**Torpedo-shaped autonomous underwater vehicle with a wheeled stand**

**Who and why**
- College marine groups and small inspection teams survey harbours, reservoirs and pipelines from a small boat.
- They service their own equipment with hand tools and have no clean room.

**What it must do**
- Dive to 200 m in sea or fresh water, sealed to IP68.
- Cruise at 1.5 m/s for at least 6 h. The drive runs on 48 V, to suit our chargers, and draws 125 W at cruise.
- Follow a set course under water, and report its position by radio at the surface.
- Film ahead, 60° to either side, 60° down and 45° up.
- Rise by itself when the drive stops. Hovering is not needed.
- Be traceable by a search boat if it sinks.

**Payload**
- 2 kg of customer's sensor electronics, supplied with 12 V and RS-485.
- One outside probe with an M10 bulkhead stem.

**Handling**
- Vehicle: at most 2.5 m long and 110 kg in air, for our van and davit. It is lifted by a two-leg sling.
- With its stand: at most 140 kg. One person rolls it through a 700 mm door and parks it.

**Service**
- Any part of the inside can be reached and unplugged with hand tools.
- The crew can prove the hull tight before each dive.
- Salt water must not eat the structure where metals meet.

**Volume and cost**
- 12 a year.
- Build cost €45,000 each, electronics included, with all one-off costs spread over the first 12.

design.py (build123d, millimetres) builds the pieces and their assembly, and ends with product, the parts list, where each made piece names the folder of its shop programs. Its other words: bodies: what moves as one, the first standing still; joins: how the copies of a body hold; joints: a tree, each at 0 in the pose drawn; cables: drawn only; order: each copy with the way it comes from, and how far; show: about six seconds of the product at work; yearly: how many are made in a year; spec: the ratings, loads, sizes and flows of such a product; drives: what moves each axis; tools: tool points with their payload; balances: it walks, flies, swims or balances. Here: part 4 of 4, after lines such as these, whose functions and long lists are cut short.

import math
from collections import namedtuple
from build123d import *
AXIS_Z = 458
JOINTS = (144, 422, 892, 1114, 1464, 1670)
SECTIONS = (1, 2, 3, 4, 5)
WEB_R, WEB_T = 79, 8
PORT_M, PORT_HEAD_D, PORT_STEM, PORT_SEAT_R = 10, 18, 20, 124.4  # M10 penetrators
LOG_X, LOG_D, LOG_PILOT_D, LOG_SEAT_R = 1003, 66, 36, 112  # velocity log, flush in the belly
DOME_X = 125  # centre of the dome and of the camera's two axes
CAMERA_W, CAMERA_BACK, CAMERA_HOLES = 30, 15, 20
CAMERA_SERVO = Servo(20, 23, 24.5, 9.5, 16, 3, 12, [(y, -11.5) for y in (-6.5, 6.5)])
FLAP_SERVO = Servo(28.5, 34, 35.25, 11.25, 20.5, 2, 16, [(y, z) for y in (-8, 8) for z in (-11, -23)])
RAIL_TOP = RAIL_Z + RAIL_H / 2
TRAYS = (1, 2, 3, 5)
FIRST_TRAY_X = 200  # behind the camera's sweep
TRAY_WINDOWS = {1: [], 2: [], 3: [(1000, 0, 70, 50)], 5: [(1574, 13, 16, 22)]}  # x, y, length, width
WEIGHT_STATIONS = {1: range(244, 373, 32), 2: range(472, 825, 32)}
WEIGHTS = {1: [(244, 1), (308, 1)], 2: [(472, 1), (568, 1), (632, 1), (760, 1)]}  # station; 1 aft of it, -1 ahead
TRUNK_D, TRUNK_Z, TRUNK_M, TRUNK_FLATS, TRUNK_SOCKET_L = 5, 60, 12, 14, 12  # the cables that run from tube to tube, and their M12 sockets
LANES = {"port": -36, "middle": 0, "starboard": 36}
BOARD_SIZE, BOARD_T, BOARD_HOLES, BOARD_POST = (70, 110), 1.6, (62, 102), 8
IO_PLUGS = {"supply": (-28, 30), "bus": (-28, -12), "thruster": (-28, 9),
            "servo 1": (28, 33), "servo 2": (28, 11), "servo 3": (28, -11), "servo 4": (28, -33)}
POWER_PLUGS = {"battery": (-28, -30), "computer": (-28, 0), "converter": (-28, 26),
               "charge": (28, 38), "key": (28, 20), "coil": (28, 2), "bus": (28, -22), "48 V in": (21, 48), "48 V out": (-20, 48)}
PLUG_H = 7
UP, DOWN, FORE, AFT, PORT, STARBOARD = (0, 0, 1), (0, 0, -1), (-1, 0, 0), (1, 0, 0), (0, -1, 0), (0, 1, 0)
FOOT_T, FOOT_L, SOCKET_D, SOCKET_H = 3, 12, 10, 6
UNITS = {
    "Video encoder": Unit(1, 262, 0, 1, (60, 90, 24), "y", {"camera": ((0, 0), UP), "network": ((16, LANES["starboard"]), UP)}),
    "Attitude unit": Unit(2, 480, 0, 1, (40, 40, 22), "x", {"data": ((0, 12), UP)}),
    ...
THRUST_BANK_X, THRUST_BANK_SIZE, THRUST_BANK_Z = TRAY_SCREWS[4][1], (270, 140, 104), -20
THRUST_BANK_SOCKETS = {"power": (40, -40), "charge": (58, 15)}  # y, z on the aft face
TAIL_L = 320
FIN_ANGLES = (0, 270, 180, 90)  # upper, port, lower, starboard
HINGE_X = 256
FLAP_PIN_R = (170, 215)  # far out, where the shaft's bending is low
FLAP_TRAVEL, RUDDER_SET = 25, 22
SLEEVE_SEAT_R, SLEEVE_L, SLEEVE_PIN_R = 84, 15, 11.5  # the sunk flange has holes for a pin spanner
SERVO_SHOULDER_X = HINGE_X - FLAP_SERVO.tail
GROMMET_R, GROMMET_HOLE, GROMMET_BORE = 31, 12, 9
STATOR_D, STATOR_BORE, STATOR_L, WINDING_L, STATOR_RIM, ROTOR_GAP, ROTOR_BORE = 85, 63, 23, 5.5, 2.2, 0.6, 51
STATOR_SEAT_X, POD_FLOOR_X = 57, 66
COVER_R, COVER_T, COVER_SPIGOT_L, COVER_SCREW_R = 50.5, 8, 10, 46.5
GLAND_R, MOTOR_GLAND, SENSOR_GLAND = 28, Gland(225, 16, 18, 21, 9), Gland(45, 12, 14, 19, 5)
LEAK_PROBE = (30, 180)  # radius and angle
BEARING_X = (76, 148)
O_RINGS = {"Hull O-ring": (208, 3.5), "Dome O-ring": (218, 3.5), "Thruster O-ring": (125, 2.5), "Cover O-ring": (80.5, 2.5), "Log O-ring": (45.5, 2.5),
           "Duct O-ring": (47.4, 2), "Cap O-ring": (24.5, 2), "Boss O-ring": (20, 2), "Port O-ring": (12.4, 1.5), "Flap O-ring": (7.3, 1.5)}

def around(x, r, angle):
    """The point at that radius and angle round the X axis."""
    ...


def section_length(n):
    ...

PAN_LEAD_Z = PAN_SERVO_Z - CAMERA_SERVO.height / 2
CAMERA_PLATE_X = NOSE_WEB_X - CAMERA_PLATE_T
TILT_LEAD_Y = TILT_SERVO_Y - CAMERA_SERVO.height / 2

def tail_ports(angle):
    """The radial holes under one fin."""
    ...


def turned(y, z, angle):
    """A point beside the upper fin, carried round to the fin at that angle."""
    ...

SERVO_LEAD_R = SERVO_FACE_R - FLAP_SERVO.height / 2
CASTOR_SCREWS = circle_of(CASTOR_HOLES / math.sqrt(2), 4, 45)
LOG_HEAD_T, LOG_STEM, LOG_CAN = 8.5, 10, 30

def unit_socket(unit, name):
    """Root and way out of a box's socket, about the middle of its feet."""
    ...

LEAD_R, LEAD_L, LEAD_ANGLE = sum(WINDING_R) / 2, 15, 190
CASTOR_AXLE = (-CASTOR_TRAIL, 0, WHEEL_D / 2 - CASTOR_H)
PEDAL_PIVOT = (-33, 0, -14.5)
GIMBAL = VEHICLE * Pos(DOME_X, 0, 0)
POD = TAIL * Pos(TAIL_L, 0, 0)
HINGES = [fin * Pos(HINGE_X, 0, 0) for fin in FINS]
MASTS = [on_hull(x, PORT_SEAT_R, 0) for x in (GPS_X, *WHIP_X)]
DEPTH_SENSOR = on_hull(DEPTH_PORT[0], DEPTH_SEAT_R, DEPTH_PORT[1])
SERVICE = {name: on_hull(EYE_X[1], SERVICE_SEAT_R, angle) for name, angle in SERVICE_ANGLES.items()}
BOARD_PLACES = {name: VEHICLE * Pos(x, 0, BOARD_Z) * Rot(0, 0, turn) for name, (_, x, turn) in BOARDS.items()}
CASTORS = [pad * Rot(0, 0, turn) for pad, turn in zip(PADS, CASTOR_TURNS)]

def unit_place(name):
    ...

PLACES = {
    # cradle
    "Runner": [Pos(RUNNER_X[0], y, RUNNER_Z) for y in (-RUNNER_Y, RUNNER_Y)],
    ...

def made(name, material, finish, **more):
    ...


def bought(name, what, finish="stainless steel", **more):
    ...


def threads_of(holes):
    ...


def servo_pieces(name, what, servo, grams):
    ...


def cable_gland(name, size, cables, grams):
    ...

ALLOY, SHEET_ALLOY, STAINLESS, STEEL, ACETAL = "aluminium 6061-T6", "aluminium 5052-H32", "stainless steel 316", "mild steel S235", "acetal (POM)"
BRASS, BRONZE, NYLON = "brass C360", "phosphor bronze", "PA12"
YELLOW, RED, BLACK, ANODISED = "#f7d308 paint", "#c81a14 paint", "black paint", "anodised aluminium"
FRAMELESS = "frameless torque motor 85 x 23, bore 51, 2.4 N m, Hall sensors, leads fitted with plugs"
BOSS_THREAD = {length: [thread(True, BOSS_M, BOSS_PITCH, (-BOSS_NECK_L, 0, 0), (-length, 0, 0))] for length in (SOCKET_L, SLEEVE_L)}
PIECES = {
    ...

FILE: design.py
    **bought("Computer", "fanless navigation computer, 24 V 12 W, with 12 V 3 A and 5 V outputs", "light grey paint", material="aluminium", grams=780),

    **bought("Log processor", "Doppler velocity log electronics, 12 V 4 W", "dark grey paint", material="aluminium", grams=280),
    **bought("Contactor", "sealed DC contactor 60 V 50 A, coil 24 V 2 W", "black plastic", material="PA6", grams=130),
    **bought("Thruster driver", "brushless motor driver 48 V, 15 A, 30 A peak, with Hall, thermistor and leak inputs", "blue paint", material="aluminium", grams=240),
    **bought("Converter", "DC-DC converter 24 V to 12 V 10 A", "aluminium", material="aluminium", grams=200),
    **bought("Hotel battery", "lithium battery pack 24 V 18 Ah in a hard case, with protection board, thermistor and 15 A fuse", "#2a5db0 plastic", material="ABS", grams=2600),
    **bought("Thrust battery", "lithium battery pack 48 V 25 Ah in a hard case, with protection board, thermistor and 30 A fuse", "#2a5db0 plastic", material="ABS", grams=7600),

    **made("Tail cone", ALLOY, YELLOW, threads=threads_of([hole for angle in FIN_ANGLES for hole in tail_ports(angle)])),
    **made("Fin", NYLON, YELLOW),
    **made("Fin plug", NYLON, YELLOW),
    **made("Fin sleeve", STAINLESS, "stainless steel"),
    **made("Flap", ACETAL, "black plastic"),
    **made("Flap shaft", STAINLESS, "stainless steel"),
    **made("Flap sleeve", STAINLESS, "stainless steel", threads=BOSS_THREAD[SLEEVE_L]),
    **made("Drive dog", ALLOY, ANODISED),
    **made("Coupling disc", BRONZE, "bronze"),
    **made("Servo plate", SHEET_ALLOY, ANODISED),
    **servo_pieces("Flap servo", "digital servo 12 V 2.3 A, 353:1, 4.1 N m, absolute encoder", FLAP_SERVO, 79),
    **bought("Grommet", "soft split cable grommet, bore 9, for a 12 mm hole in 4 mm plate", "black rubber", material="rubber EPDM", grams=0.6),
    **bought("Fin spar", "ISO2338 10x80"),
    **bought("Fin washer", "ISO7089 M5"),
    **bought("Fin screw", "ISO4762 M5x40"),
    **bought("Flap pin", "grooved pin ISO8742 3 x 14, grooved in its middle, stainless A4", material=STAINLESS, grams=0.8),
    **bought("Dog screw", "ISO4762 M2x6"),
    **bought("Flap servo screw", "ISO4762 M2.5x8"),
    **bought("Servo plate screw", "ISO4762 M4x12"),
    # Acetal hardly swells in water, so the wet bushes keep their play.
    **{name: {"bought": f"flanged plain bush {size}, acetal", "material": ACETAL, "finish": "dark grey plastic", "grams": 0.4}
       for size, names in (("4 x 5.5 x 4, flange 9.5", ["Tilt bush", "Pan bush"]), ("6 x 8 x 6, flange 12", ["Horn bush"]), ("10 x 12 x 7, flange 18", ["Sleeve bush"]))
       for name in names},

    **made("Motor housing", ALLOY, YELLOW),
    **made("Motor cover", ALLOY, ANODISED),
    **made("Stator ring", ALLOY, "aluminium"),
    **made("Propeller shaft", STAINLESS, "stainless steel"),
    **made("Rotor hub", ALLOY, "aluminium"),
    **made("Seal cap", ALLOY, BLACK),
    **made("Duct", NYLON, YELLOW),
    **made("Propeller", NYLON, "black plastic"),
    **made("Drive sleeve", STAINLESS, "stainless steel"),
    **bought("Motor stator", FRAMELESS, "steel", material="laminated silicon steel", grams=290.6),
    **bought("Motor windings", FRAMELESS, "copper", material="copper, potted", grams=170),
    **bought("Motor leads", FRAMELESS, "green", material="copper wire in ptfe, glass-epoxy board", grams=3.5),
    **bought("Motor rotor", FRAMELESS, "nickel", material="steel ring with neodymium magnets", grams=191.2),
    **bought("Bearing inner ring", "BEARING 6902"),
    **bought("Bearing outer ring", "BEARING 6902"),
    **bought("Key", "parallel key DIN6885 A 3 x 3 x 16, stainless A4", material=STAINLESS, grams=1.1),
    **bought("Rotor washer", "thick washer DIN7349 M5, 15 x 2, stainless A4", material=STAINLESS, grams=2.4),
    **bought("Rotor lock washer", "wedge-lock washer pair M5, 9 x 2.2, stainless A4", material=STAINLESS, grams=0.6),
    **bought("Rotor screw", "ISO4762 M5x12"),
    **bought("Wave washer", "wave spring washer for bearing 6902, 27.6 x 23 x 0.3, 40 N", "bright steel", material="spring steel", grams=0.43, flexible=True),
    **bought("Bearing shim", "shim ring DIN988 20 x 28 x 1", "bright steel", material="spring steel", grams=2.3),
    **bought("Propeller washer", "large washer ISO7093 M8, 24 x 2, stainless A4", material=STAINLESS, grams=6.3),
    **bought("Propeller nut", "ISO7040 M8"),  # tightened to 10 N m
    **bought("Shaft seal", "pressure rotary shaft seal 14 x 24 x 5, FKM with PTFE lip, 25 bar", "black rubber", material="rubber FKM", grams=4),
    **cable_gland("Motor gland", MOTOR_GLAND, "5 to 9", 26),
    **cable_gland("Sensor gland", SENSOR_GLAND, "3 to 6.5", 15),
    **bought("Leak probe", "leak probe with two gold pins, 12 x 8, self-adhesive", "green", material="glass-epoxy board", grams=0.4),
    **bought("Anode", "zinc propeller nut anode 40 x 32, with a steel insert", "zinc", material="zinc", grams=150),
    **bought("Thruster screw", "ISO4762 M5x25"),
    **bought("Cover screw", "ISO4762 M4x16"),
    **bought("Cap screw", "ISO4762 M3x16"),
    **bought("Duct pin", "ISO2338 4x12"),
    **bought("Anode lock washer", "wedge-lock washer pair M4, 7.6 x 2.2, stainless A4", material=STAINLESS, grams=0.4),
    **bought("Anode screw", "ISO4762 M4x16"),
    **{name: {"bought": f"ORING {bore}x{cord}", "material": "rubber NBR", "finish": "black rubber"} for name, (bore, cord) in O_RINGS.items()},
}


def every(*pieces):
    return [f"{piece}-{k + 1}" for piece in pieces for k in range(len(PLACES[piece]))]


def share(piece, k, parts):
    """The k-th of equal shares of a piece's copies, from 0."""
    each = len(PLACES[piece]) // parts
    return every(piece)[k * each:(k + 1) * each]


def in_section(n, *pieces):
    """The copies whose place lies in tube n."""
    return [copy for piece in pieces for copy, at in zip(every(piece), PLACES[piece]) if JOINTS[n - 1] < at.position.X < JOINTS[n]]


def way_out(copy, own=UP):
    """Where a copy's own axis points in the product."""
    piece, _, k = copy.rpartition("-")
    at = PLACES[piece][int(k) - 1]
    return [round(v, 5) for v in (at * Pos(own)).position - at.position]


def put(copies, way=None, travel=40):
    copies = [copies] if isinstance(copies, str) else copies
    return {"put": copies, "from": list(way), "travel": travel} if way else {"put": copies}


def drive_in(copies, travel=40):
    """Steps for screws, pins and bushes, each along its own axis."""
    ways = dict.fromkeys(tuple(way_out(copy)) for copy in copies)
    return [put([copy for copy in copies if tuple(way_out(copy)) == way], way, travel) for way in ways]


def group(name, *steps):
    return {"group": name, "steps": list(steps)}


def tray_group(n):
    """A tray is fitted out on the bench."""
    steps = [put(f"Tray {n}-1")]
    if n in WEIGHTS:
        steps += [put(in_section(n, "Weight spacer"), DOWN), put(in_section(n, "Trim weight"), DOWN, 80), *drive_in(in_section(n, "Weight screw"), 80),
                  *drive_in(in_section(n, "Trim stud"), 100), *[put(plate, AFT, 100) for plate in in_section(n, "Trim plate")],
                  *drive_in(in_section(n, "Trim washer"), 60), *drive_in(in_section(n, "Trim nut"), 60)]
    steps += [put(f"{name}-1", (0, 0, unit.side), 60) for name, unit in UNITS.items() if unit.tray == n]
    steps += drive_in(in_section(n, "Unit screw"), 80)
    if boards := in_section(n, "IO board", "Power board"):
        steps += [*drive_in(in_section(n, "Board post")), put(boards, UP), *drive_in(in_section(n, "Board screw"))]
    return group(f"tray {n}", *steps)


def chassis_steps(n):
    """Rails and tray, on the ring at the front of tube n."""
    return [put(every(f"Rail {n}"), AFT), *drive_in(share("Rail screw", n - 1, 5)), *drive_in(share("Rail pin", n - 1, 5)),
            {"put": [f"@tray {n}" if n in TRAYS else "Thrust battery-1"], "path": [[30, 0, 0], [0, 0, 200]]}, *drive_in(in_section(n, "Tray screw"), 140)]


def collar_steps(k):
    return [put(f"Collar-{k}"), put(f"Hull O-ring-{2 * k}", FORE), put(f"Hull O-ring-{2 * k + 1}", AFT), *drive_in([f"Clock pin-{k}"])]


def comb_group(n):
    return group(f"comb {n}", put(f"Cable comb-{n - 1}"), *drive_in(in_section(n, "Trunk socket")), *drive_in(in_section(n, "Trunk nut")))


def anode_steps(k):
    return [*drive_in([f"Hull anode-{k}"]), *drive_in([f"Hull anode screw-{k}"])]


def band_steps(k):
    return [put(f"Port band-{k}", PORT, 150), put(f"Starboard band-{k}", STARBOARD, 150), *drive_in(share("Band screw", k - 1, 6))]


def port_steps(rings, fittings, travel=60):
    return [*drive_in(rings), *drive_in(fittings, travel)]


def eye_steps(k):
    return [*drive_in([f"Boss O-ring-{k}"]), put(f"Eye socket-{k}", UP), *drive_in([f"Eye bolt-{k}"])]


def flap_groups(k):
    out = way_out(f"Flap-{k}")
    return [group(f"servo {k}", put([f"Flap servo-{k}", f"Flap servo horn-{k}"]), put(f"Drive dog-{k}", out), *drive_in(share("Dog screw", k - 1, 4))),
            group(f"sleeve {k}", put(f"Flap sleeve-{k}"), *drive_in([f"Sleeve bush-{k}"])),
            group(f"flap {k}", put(f"Flap shaft-{k}"), put(share("Flap O-ring", k - 1, 4), [-v for v in out]), put(f"Flap-{k}", out, 180), *drive_in(share("Flap pin", k - 1, 4))),
            group(f"fin {k}", put(f"Fin-{k}"), *drive_in([f"Horn bush-{k}"], 10))]


def flap_steps(k):
    out = way_out(f"Flap-{k}")
    return [put(f"Coupling disc-{k}", out, 50), *drive_in([f"Boss O-ring-{k + 2}"]), put(f"@sleeve {k}", out), *drive_in([f"Fin spar-{k}"]),
            put(f"@flap {k}", out, 60), put(f"@fin {k}", out, 160), put(share("Fin sleeve", k - 1, 4), out, 160),
            *drive_in(share("Fin washer", k - 1, 4), 130), *drive_in(share("Fin screw", k - 1, 4), 160), *drive_in(share("Fin plug", k - 1, 4))]


FLAP_NAMES = {1: "upper rudder", 2: "port plane", 3: "lower rudder", 4: "starboard plane"}
CASTOR_PARTS = [(end, k) for end in ("Front", "Rear") for k in (1, 2)]
PEDALS = every("Rear castor pedal")

CRADLE_ORDER = [
    group("cradle", put("Crossbar-1"), put("Post-1", UP), put("Brace-1", AFT), put("Post-2", AFT), put("Crossbar-2", DOWN),
          put("Runner-1", PORT), put("Runner-2", STARBOARD), put(share("Runner cap", 0, 2), FORE), put(share("Runner cap", 1, 2), AFT),
          put(every("Post cap"), UP), put(every("Saddle"), UP), put(every("Castor pad"), DOWN),
          *[put([f"{end} castor {part}-{k}" for part in ("plate", "fork", "wheel", "pedal") if f"{end} castor {part}" in PLACES], DOWN) for end, k in CASTOR_PARTS],
          *[{"put": every("Castor screw")[k::4], "path": [[0, 0, -9], [2 * x, 2 * y, 0]]} for k, (x, y) in enumerate(CASTOR_SCREWS)]),
]
VEHICLE_ORDER = [
    group("shaft", put("Propeller shaft-1"), put(["Bearing inner ring-1", "Bearing outer ring-1"], FORE, 60),
          put(["Bearing inner ring-2", "Bearing outer ring-2"], AFT, 80), put("Key-1", UP)),
    group("rotor", put("Rotor hub-1"), put("Motor rotor-1", FORE)),
    group("seal cap", put("Seal cap-1"), put("Cap O-ring-1", FORE), *[put(seal, AFT) for seal in every("Shaft seal")]),
    group("motor cover", put("Motor cover-1"), put("Cover O-ring-1", AFT), put("Leak probe-1", AFT),
          *drive_in(["Motor gland-1", "Sensor gland-1"], 60)),
    group("sleeved propeller", put("Propeller-1"), put("Drive sleeve-1", FORE, 60)),
    group("thruster", put("Motor housing-1"), put(every("Motor stator", "Motor windings", "Motor leads"), FORE, 80), put("@shaft", AFT, 150), put("@rotor", FORE, 80),
          *[put(f"Rotor {part}-1", FORE, 50) for part in ("washer", "lock washer", "screw")], put("Bearing shim-1", AFT, 100), put("Wave washer-1", AFT, 100),
          *drive_in(["Duct pin-1"], 60), put("Duct-1", AFT, 130), put("Duct O-ring-1", AFT, 120), put("@seal cap", AFT, 120), *drive_in(every("Cap screw"), 120),
          {"put": ["Key-2"], "path": [[0, 0, 6], [90, 0, 0]]}, put("@sleeved propeller", AFT, 100),
          *[put(f"{part}-1", AFT, 70) for part in ("Propeller washer", "Propeller nut", "Anode", "Anode lock washer", "Anode screw")],
          put("Stator ring-1", FORE, 60), put("@motor cover", FORE), *drive_in(every("Cover screw")), put("Thruster O-ring-1", FORE),
          *port_steps(every("Port O-ring")[-1:], ["Vacuum port-2"])),
    *[step for k in FLAP_NAMES for step in flap_groups(k)],
    group("servos", put("Servo plate-1"), put(every("Grommet"), FORE), *[put(f"@servo {k}", AFT) for k in FLAP_NAMES], *drive_in(every("Flap servo screw"))),
    group("tail", put("Tail cone-1"), *anode_steps(6), put("@thruster", AFT, 60), *drive_in(every("Thruster screw"), 350), put("@servos", FORE, 290),
          *drive_in(every("Servo plate screw"), 250), *[step for k in FLAP_NAMES for step in flap_steps(k)]),
    group("camera head", put("Camera head-1"), put(["Camera-1", "Camera lens-1"], FORE, 70), *drive_in(every("Camera screw"), 50),
          put(["Camera servo-2", "Camera servo horn-2"], STARBOARD), *drive_in(share("Camera servo screw", 1, 2))),
    group("yoke", put("Camera yoke-1"), *drive_in(every("Tilt bush", "Pan bush"), 20)),
    group("pan bracket", put("Pan bracket-1"), *drive_in(["Pan pin-1"])),
    group("camera", put("Camera plate-1"), put(["Camera servo-1", "Camera servo horn-1"], FORE), *drive_in(share("Camera servo screw", 0, 2)),
          put("@yoke", FORE), {"put": every("Pan horn screw"), "path": [[0, 0, 10], [-40, 0, 0]]}, put("@pan bracket", UP, 60), *drive_in(every("Pan bracket screw")),
          put("@camera head", FORE, 90), *drive_in(every("Tilt horn screw")), *drive_in(["Tilt pin-1"])),
    *[tray_group(n) for n in TRAYS],
    *[comb_group(n) for n in SECTIONS[1:]],
    group("nose", put("Nose ring-1"), put("Hull O-ring-1", AFT), *drive_in(["Nose pin-1"]), *chassis_steps(1), put("@camera", FORE, 100),
          *drive_in(every("Mask post"), 70), put("Camera mask-1", FORE), *drive_in(every("Mask screw")), put("Dome O-ring-1", FORE),
          put("Dome-1", FORE, 60), put("Dome cushion-1", FORE, 120), put("Slip ring-1", FORE, 120), put("Bezel-1", FORE, 140)),
    *[group(f"chassis {n}", *collar_steps(n - 1), put(f"@comb {n}", AFT), *drive_in(in_section(n, "Comb screw")), *chassis_steps(n)) for n in SECTIONS[1:]],
    group("tail collar", *collar_steps(5)),
    group("fairing base", put("Fairing base-1"), *drive_in(every("Fairing insert", "Pinger insert"))),
    group("tube 1", put("Hull 1-1"), *anode_steps(1), *eye_steps(1), *port_steps(in_section(1, "Port O-ring"), every("Payload plug"))),
    group("tube 2", put("Hull 2-1"), *anode_steps(2), *port_steps(in_section(2, "Port O-ring"), every("GPS antenna", "Whip antenna", "Depth sensor")),
          put("@fairing base", UP, 170), *drive_in(every("Base screw")), *drive_in(["Pinger-1"]), put("Fairing-1", UP, 170), *drive_in(every("Fairing screw"))),
    group("tube 3", put("Hull 3-1"), *anode_steps(3), *drive_in(["Log pin-1"]), *port_steps(["Log O-ring-1"], ["Velocity log-1"]), *drive_in(every("Log screw"))),
    group("tube 4", put("Hull 4-1"), *anode_steps(4)),
    group("tube 5", put("Hull 5-1"), *anode_steps(5), *eye_steps(2), *port_steps(in_section(5, "Port O-ring"), in_section(5, *SERVICE))),
    # The bands go on last, while the vacuum holds the joints shut. The hull is vented before a band comes off.
    group("vehicle", put("@nose"),
          *[step for n in SECTIONS for step in (put(f"@tube {n}", AFT, section_length(n) + 30), put(f"@chassis {n + 1}" if n < 5 else "@tail collar", AFT, 50))],
          put("@tail", AFT, 50), *[step for k in range(len(JOINTS)) for step in band_steps(k + 1)]),
]

BODIES = {
    "pan": ["Camera servo horn-1", "Camera servo horn-2", *every("Camera yoke", "Pan horn screw", "Tilt horn screw", "Tilt bush", "Pan bush")],
    "tilt": ["Camera servo-2", *share("Camera servo screw", 1, 2), *every("Camera head", "Camera", "Camera lens", "Camera screw", "Tilt pin")],
    **{name: [copy for piece in ("Flap", "Flap shaft", "Flap O-ring", "Flap pin", "Coupling disc", "Drive dog", "Dog screw", "Flap servo horn") for copy in share(piece, k - 1, 4)]
       for k, name in FLAP_NAMES.items()},
    "propeller": every("Propeller shaft", "Bearing inner ring", "Key", "Rotor hub", "Motor rotor", "Rotor washer", "Rotor lock washer", "Rotor screw",
                       "Drive sleeve", "Propeller", "Propeller washer", "Propeller nut", "Anode", "Anode lock washer", "Anode screw"),
    **{f"{end.lower()} {part} {k}": [f"{end} castor {part}-{k}"] for end, k in CASTOR_PARTS for part in ("fork", "wheel")},
    **{f"pedal {k + 1}": [pedal] for k, pedal in enumerate(PEDALS)},
}


def hinge(name, on, moves, frame, at, axis, **more):
    origin = (frame * Pos(at)).position
    return {"name": name, "type": "hinge", "on": on, "moves": moves, "at": list(origin), "axis": list((frame * Pos(Vector(at) + Vector(axis))).position - origin), **more}


ORIGIN = (0, 0, 0)
JOINT_LIST = [
    # Beyond about 70 degrees the middle of the camera's view meets the nose ring.
    hinge("camera pan", "hull", "pan", GIMBAL, ORIGIN, UP, range=[-90, 90]),
    hinge("camera tilt", "pan", "tilt", GIMBAL, ORIGIN, STARBOARD, range=[-85, 65]),
    *[hinge(name, "hull", name, HINGES[k - 1], (0, 0, FLAP_PIN_R[0]), UP, range=[-FLAP_TRAVEL - set_by, FLAP_TRAVEL - set_by])
      for k, name in FLAP_NAMES.items() for set_by in [RUDDER_SET * (k == 1)]],
    hinge("propeller", "hull", "propeller", POD, (BEARING_X[1], 0, 0), FORE),
    *[joint for (end, k), frame in zip(CASTOR_PARTS, CASTORS) for fork, wheel in [(f"{end.lower()} fork {k}", f"{end.lower()} wheel {k}")]
      for joint in (hinge(fork, "hull", fork, frame, ORIGIN, UP), hinge(wheel, fork, wheel, frame, CASTOR_AXLE, STARBOARD))],
    *[hinge(f"pedal {k}", f"rear fork {k}", f"pedal {k}", CASTORS[k + 1], PEDAL_PIVOT, PORT, range=[0, 15], holds_by=[f"Rear castor pedal-{k}", f"Rear castor fork-{k}"]) for k in (1, 2)],
]


def pairs(how, firsts, seconds):
    """Joins between two lists of copies; each of the shorter list takes an equal share of the longer."""
    return [[copy, seconds[k * len(seconds) // len(firsts)], how] for k, copy in enumerate(firsts)]


# Screws and nuts are stainless A4, and those without a lock of their own are set with medium threadlocker.
# Barrier paste fills every wet thread and crevice between stainless steel and aluminium, and the bezel's thread.
JOINS = [
    # the cradle is MIG welded
    *[[crossbar, runner, "weld"] for crossbar in every("Crossbar") for runner in every("Runner")],
    *pairs("weld", every("Runner cap"), every("Runner") * 2), *pairs("weld", every("Castor pad"), every("Runner") * 2),
    *pairs("weld", every("Post"), every("Crossbar")), *pairs("weld", every("Post"), every("Brace")),
    *pairs("weld", every("Post cap"), every("Post")), *pairs("weld", every("Saddle"), every("Post cap")),
    *pairs("rests", every("Hull 2", "Hull 5"), every("Saddle")),
    *pairs("press", every("Nose pin", "Clock pin"), every("Nose ring", "Collar")),
    *pairs("press", every("Log pin", "Pan pin"), every("Hull 3", "Pan bracket")),
    *pairs("press", every("Fin spar"), every("Tail cone")),
    *pairs("press", every("Rail pin"), every(*[f"Rail {n}" for n in SECTIONS])),
    *pairs("press", every("Fairing insert", "Pinger insert"), every("Fairing base")),  # melted in with a hot tip
    *pairs("press", every("Tilt bush", "Pan bush"), every("Camera yoke")),
    *pairs("press", every("Tilt pin"), every("Camera head")),
    *pairs("press", every("Sleeve bush", "Horn bush"), every("Flap sleeve", "Fin")),
    *pairs("press", every("Flap pin"), every("Flap shaft")),
    *pairs("press", every("Bearing inner ring"), every("Propeller shaft")),
    *pairs("press", every("Shaft seal"), every("Seal cap")),
    *pairs("press", every("Duct pin"), every("Motor housing")),
    *pairs("glue", every("Leak probe"), every("Motor cover")),
    *pairs("glue", every("Motor rotor"), every("Rotor hub")),
    *pairs("snap", every("Fin plug"), every("Fin")),
    *pairs("glue", every("Drive sleeve"), every("Propeller")),
    *pairs("glue", every("Camera lens"), every("Camera")),  # as the camera is sold
]


def point(place):
    """A place of the product as a point about the hull's axis."""
    return place.position - Vector(0, 0, AXIS_Z)


def socket(name, which):
    root, way = unit_socket(UNITS[name], which)
    return point(unit_place(name)) + root + way * SOCKET_H


def plug(board, which):
    return point(BOARD_PLACES[board] * Pos(*(POWER_PLUGS if board == "power" else IO_PLUGS)[which], BOARD_T + PLUG_H))


def stem(place, further=0):
    return point(place * Pos(0, 0, -PORT_STEM - further))


def bank_socket(which):
    return Vector(THRUST_BANK_X + THRUST_BANK_SIZE[0] / 2 + SOCKET_H, *THRUST_BANK_SOCKETS[which])


def above(start, z):
    return Vector(start.X, start.Y, z)


def arch(start, end, z):
    """From one upright socket to another, along a lane at that height."""
    return [start, above(start, z), above(end, z), end]


def cable(d, colour, corners, starts_on="hull"):
    """A cable along straight runs between the corners, each bent to three and a half diameters."""
    corners = [Vector(c) for c in corners]
    ways = [(b - a).normalized() for a, b in zip(corners, corners[1:])]
    through = [(corners[0], ways[0])]
    for corner, before, after in zip(corners[1:], ways, ways[1:]):
        reach = 3.5 * d * math.tan(math.radians(before.get_angle(after)) / 2)
        through += [(corner - before * reach, before), (corner + after * reach, after)]
    through.append((corners[-1], ways[-1]))
    through = [step for step, last in zip(through, [None, *through]) if not last or (step[0] - last[0]).length > 0.5]
    return {"d": d, "finish": f"{colour} rubber",
            "through": [[starts_on if k == 0 else "hull", list(at + Vector(0, 0, AXIS_Z)), list(way)] for k, (at, way) in enumerate(through)]}


def servo_cable(k, port, lane):
    start, (y, z) = plug("tail", port), turned(0, SERVO_LEAD_R, FIN_ANGLES[k - 1])
    (front, back), bow = TAIL_LOOP_X, turned(0, TAIL_LOOP_R, FIN_ANGLES[k - 1])
    return cable(3, "black", [start, above(start, lane), (front, start.Y, lane), (front + 6 * k, *bow), (back, *bow), (back, y, z), (JOINTS[-1] + SERVO_SHOULDER_X, y, z)])


def antenna_cable(which, mast, y):
    """Clipped under the crown of tube 2, and plugged at its open aft end."""
    start, end = stem(mast), socket("Radio", which)
    return cable(2.8, "brown", [start, b := above(start, ANTENNA_LANE_Z + 4), (b.X + 40, y, ANTENNA_LANE_Z), (x := end.X + 22, y, ANTENNA_LANE_Z), (x, end.Y, end.Z), end])


def trunk_end(collar, lane, way):
    """Mouth (FORE) or outlet (AFT) of a socket in that collar's comb."""
    return Vector(JOINTS[collar] + WEB_T / 2, LANES[lane], TRUNK_Z) + Vector(way) * TRUNK_SOCKET_L


def trunk(colour, start, collars, lane, end):
    """One lead in each tube: along its lane, round a service loop and into the comb's socket. start lists the first corners."""
    leads, corners, (near, far), bend = [], list(start), SERVICE_LOOP_X, 3.5 * TRUNK_D
    for collar in collars:
        mouth = trunk_end(collar, lane, FORE)
        if corners[-1].X < mouth.X - far:
            beside = mouth + Vector(0, TRUNK_D + 1, 0)
            corners += [above(corners[-1], TRUNK_Z) if corners[-1].Z < TRUNK_Z else corners[-1] + Vector(bend, 0, 0), beside - Vector(far, 0, 0), beside - Vector(near, 0, 0)]
        turn = mouth - Vector(far, 0, 0)
        leads.append([*corners, above(corners[-1], TRUNK_Z + 2 * bend), above(turn, TRUNK_Z + 2 * bend), turn, mouth])
        corners = [trunk_end(collar, lane, AFT)]
    return [cable(TRUNK_D, colour, lead) for lead in (*leads, [*corners, above(end, TRUNK_Z), end])]


def thruster_cable(size, colour, which, loop, end):
    """From the driver, round a slack loop in the cone and through grommet and gland; loop is its front and back x, y and z."""
    start, (front, back, y, z) = socket("Thruster driver", which), loop
    grommet, gland = (Vector(around(JOINTS[-1] + x, r, size.angle)) for x, r in ((HINGE_X + FLAP_SERVO.nose, GROMMET_R), (TAIL_L - COVER_T - size.height - 4, GLAND_R)))
    return cable(size.cable, colour, [start, (front, start.Y, start.Z), (front, y, z), (back, y, z), (back, grommet.Y, grommet.Z), grommet, gland,
                                      point(POD * Pos(around(6, GLAND_R, size.angle))), point(POD * Pos(around(*end, size.angle)))])


WINDOW_X = TRAY_WINDOWS[5][0][0]
TAIL_LOOP_X, TAIL_LOOP_R = (JOINTS[-1] + 30, JOINTS[-1] + 105), 90  # slack to draw the tail back by 90 mm and reach its plugs
SERVICE_LOOP_X = (31, 81)  # ahead of each trunk socket: slack to part the joint by 100 mm and reach the plug
BANK_LOOP_X = JOINTS[4] - 15  # the thrust battery's two leads have the same slack
LOOP_X, LOOP_W = 192, 48  # free loops behind the camera plate give the head's two cables slack for pan and tilt
ANTENNA_LANE_Z = 86
WINDING_X = STATOR_SEAT_X - STATOR_L - WINDING_L
LOG_OUTLET = Vector(LOG_X + LOG_PILOT_D / 2 - 2, 0, LOG_CAN - LOG_SEAT_R - 8)

# Rails
#   48 V, 30 A fuse: thrust battery > contactor (50 A) > thruster driver (15 A, 30 A peak) > 3 x 2.5 mm2 > plugs behind the cover > motor (10.5 A, 29 A peak).
#   24 V, 15 A fuse: hotel battery > power board > computer (2 A), converter (5.5 A), contactor coil (0.1 A).
#   Charging: socket > MOSFET ideal diode (100 V, 10 milliohms) and 5 A fuse on the power board > thrust battery (4 A);
#   socket > another ideal diode and 3 A fuse there > hotel battery. They keep the socket's pins dead.
#   12 V, 10 A: converter > tail IO board > a 3 A fuse for each flap servo (2.3 A at stall), with their encoders on the servo bus.
#   12 V, 3 A: computer > nose IO board > pan and tilt servos (0.8 A each), two spare plugs for a payload; computer > video encoder > camera; radio; log processor.
#   5 V and 3.3 V: computer > attitude unit; log processor > depth sensor; each IO board's own regulator > its controller and humidity (leak) sensor;
#   thruster driver > a cable of their own > the motor's Hall sensors, thermistor and leak probe. The pinger has its own cell.
# Stop: a magnet held to the reed switch latches it open, which turns off the power board's main transistor, and with it the contactor
#   and every servo. The tail IO board's watchdog holds the contactor's coil, so that a stalled computer cuts the thrust. There are no brakes.
# Signals: RS-485 from the computer to the nose IO board, and through the power board to the tail IO board, which commands the driver.
# The leads of a tube's own fittings are plugged by hand at its open aft end, before the next collar goes on.
CABLES = [
    cable(8, "red", [a := bank_socket("power"), (BANK_LOOP_X, a.Y, a.Z), (BANK_LOOP_X, a.Y, 30), (BANK_LOOP_X, (b := socket("Contactor", "in")).Y, 30), (BANK_LOOP_X, b.Y, b.Z), b]),
    cable(8, "red", [a := socket("Contactor", "out"), (a.X, 44, a.Z), ((b := socket("Thruster driver", "in")).X, 44, b.Z), b]),
    thruster_cable(MOTOR_GLAND, "orange", "motor", (JOINTS[-1] + 60, JOINTS[-1] + 125, 45, 45), (WINDING_X - LEAD_L + 5, LEAD_R - 3)),
    thruster_cable(SENSOR_GLAND, "grey", "sensors", (JOINTS[-1] + 45, JOINTS[-1] + 145, 64, 64), (WINDING_X - 3, LEAD_R - 1)),
    cable(1.5, "black", [point(POD * Pos(around(x, r, angle))) for x, r, angle in ((1.6, *LEAK_PROBE), (14, 20, 180), (14, 20, 110), (8, GLAND_R, SENSOR_GLAND.angle))]),
    *trunk("red", [a := socket("Hotel battery", "power"), a + Vector(18, 0, 0)], (3, 4), "port", plug("power", "battery")),
    *trunk("grey", [socket("Computer", "supply")], (2, 3, 4), "middle", plug("power", "computer")),
    *trunk("grey", [socket("Computer", "log")], (2,), "starboard", socket("Log processor", "data")),
    *trunk("blue", [socket("Video encoder", "network")], (1,), "starboard", socket("Computer", "camera")),
    *trunk("red", [plug("nose", "supply")], (1,), "port", socket("Computer", "nose supply")),
    *trunk("grey", [plug("nose", "bus")], (1,), "middle", socket("Computer", "nose bus")),
    cable(3.5, "red", [*arch(b := plug("power", "converter"), c := b - Vector(25, 0, 0), 30)[:3], above(c, (a := socket("Converter", "in")).Z), Vector(a.X - 10, a.Y, a.Z), a]),
    cable(4, "red", [a := socket("Converter", "out"), b := Vector(JOINTS[-1], a.Y, a.Z), *arch(b, plug("tail", "supply"), 44)[1:]]),
    cable(2.5, "black", [a := socket("Contactor", "coil"), Vector(a.X, 8, a.Z), b := Vector(WINDOW_X, 8, a.Z), *arch(b, plug("power", "coil"), 26)[1:]]),
    cable(2.5, "grey", [a := socket("Thruster driver", "command"), Vector(a.X, 16, a.Z), b := Vector(WINDOW_X, 16, a.Z), *arch(b, plug("tail", "thruster"), 26)[1:]]),
    cable(3, "grey", arch(plug("power", "bus"), plug("tail", "bus"), 26)),
    *[servo_cable(k, port, 28) for k, port in ((4, "servo 1"), (1, "servo 2"), (3, "servo 3"), (2, "servo 4"))],
    cable(2.5, "black", [stem(a := SERVICE["Magnetic switch"]), stem(a, 20), above(b := plug("power", "key"), 48), b]),
    cable(3.5, "red", [stem(a := SERVICE["Charging socket"]), stem(a, 22), above(b := plug("power", "charge"), 26), b]),
    cable(3.5, "red", [stem(a), stem(a, 13), above(b := plug("power", "48 V in"), 40), b]),
    cable(3.5, "red", [a := plug("power", "48 V out"), above(a, 40), (x := BANK_LOOP_X - 7, (b := bank_socket("charge")).Y, 40), (x, b.Y, -35),
                       (x - 25, b.Y, -35), (x - 25, b.Y, b.Z), b]),
    cable(4, "black", [LOG_OUTLET, b := Vector(JOINTS[3] - 17, 0, LOG_OUTLET.Z), *arch(b, socket("Log processor", "head"), 44)[1:]]),
    cable(3, "grey", [stem(DEPTH_SENSOR), a := stem(DEPTH_SENSOR, 13), (x := JOINTS[2] - 20, a.Y, a.Z), (x, -28, -30), (x, -28, 36), (x - 52, -28, 36),
                      (x - 52, LANES["port"], TRUNK_Z), trunk_end(2, "port", FORE)]),
    cable(3, "grey", arch(trunk_end(2, "port", AFT), socket("Log processor", "depth"), TRUNK_Z)[1:]),
    cable(4, "grey", arch(socket("Attitude unit", "data"), socket("Computer", "attitude"), 52)),
    cable(4, "grey", arch(socket("Radio", "data"), socket("Computer", "radio"), 52)),
    *[antenna_cable(which, mast, y) for which, mast, y in zip(("gps", "whip 1", "whip 2"), MASTS, (-18, 24, 14))],
    cable(3, "black", [(CAMERA_PLATE_X, 0, PAN_LEAD_Z), (185, 0, PAN_LEAD_Z), b := Vector(FIRST_TRAY_X + 10, -24, PAN_LEAD_Z + 14), *arch(b, plug("nose", "servo 1"), 36)[1:]]),
    cable(2.5, "black", [(DOME_X + CAMERA_SERVO.tail, TILT_LEAD_Y, 0), (LOOP_X, TILT_LEAD_Y, 0), (LOOP_X, TILT_LEAD_Y, -LOOP_W), (LOOP_X, LOOP_W + 10, -LOOP_W),
                         (LOOP_X, LOOP_W + 10, 40), *arch(Vector(300, LOOP_W + 10, 0), plug("nose", "servo 4"), 40)[1:]], "tilt"),
    cable(3, "black", [(DOME_X + CAMERA_BACK, 0, 0), (LOOP_X, 0, 0), (LOOP_X, -LOOP_W, 0), (LOOP_X, -LOOP_W, 66),
                       *arch(Vector(LOOP_X, 0, 0), socket("Video encoder", "camera"), 66)[1:]], "tilt"),
]


def steer(rudder, planes):
    """Flap values for a turn to starboard and a dive, in degrees from straight."""
    return {"upper rudder": rudder - RUDDER_SET, "lower rudder": -rudder, "starboard plane": planes, "port plane": -planes}


product = {
    "name": "Torpedo-shaped autonomous underwater vehicle on its cradle",
    "yearly": 12,
    "balances": True,  # it swims
    "pieces": PIECES,
    "bodies": {"hull": every(*[f"Hull {n}" for n in SECTIONS]), **BODIES},
    "joins": JOINS,
    "joints": JOINT_LIST,
    "drives": [
        {"joint": "propeller", "by": ["Motor stator-1", "Motor rotor-1"], "rated": 2.4, "peak": 6.7, "speed": 9000, "brake": False},
        *[{"joint": name, "by": [f"Flap servo-{k}", f"Flap servo horn-{k}"], "rated": 1.5, "peak": 4.1, "speed": 60, "brake": False} for k, name in FLAP_NAMES.items()],
        {"joint": "camera pan", "by": ["Camera servo-1", "Camera servo horn-1"], "rated": 0.3, "peak": 1, "speed": 60, "brake": False},
        {"joint": "camera tilt", "by": ["Camera servo horn-2", "Camera servo-2"], "rated": 0.3, "peak": 1, "speed": 60, "brake": False},
    ],
    # A sensor's electronics of 2 kg take the place of a trim weight, its probe that of the payload plug; the nose IO board gives it 12 V and RS-485.
    "tools": [{"on": "Tray 1-1", "at": [WEIGHT_STATIONS[1][0], 0, AXIS_Z + RAIL_TOP], "payload_kg": 2}],
    "cables": CABLES,
    "order": [*CRADLE_ORDER, put("@cradle"), *VEHICLE_ORDER, put("@vehicle", UP, 320)],
    "show": [
        {"move": {"propeller": 360, **steer(0, 0)}, "seconds": 0.8},
        {"move": {"propeller": 1080, **steer(0, FLAP_TRAVEL), "camera tilt": -45}, "seconds": 1.2, "steady": True},
        {"move": {"propeller": 1800, **steer(FLAP_TRAVEL, 0), "camera pan": -50, "camera tilt": -15}, "seconds": 1.2, "steady": True},
        {"move": {"propeller": 2520, **steer(-FLAP_TRAVEL, 0), "camera pan": 50}, "seconds": 1.2, "steady": True},
        {"move": {"propeller": 3240, **steer(0, -FLAP_TRAVEL), "camera pan": 0, "camera tilt": 35}, "seconds": 1.2, "steady": True},
        {"move": {"propeller": 3600, **steer(0, 0), "upper rudder": 0, "camera tilt": 0}, "seconds": 0.8},
    ],
    "spec": {"grams": 123000, "size": [2255, 506, None], "volts": 48, "watts": 125, "run_hours": 6, "ip": 68},
}
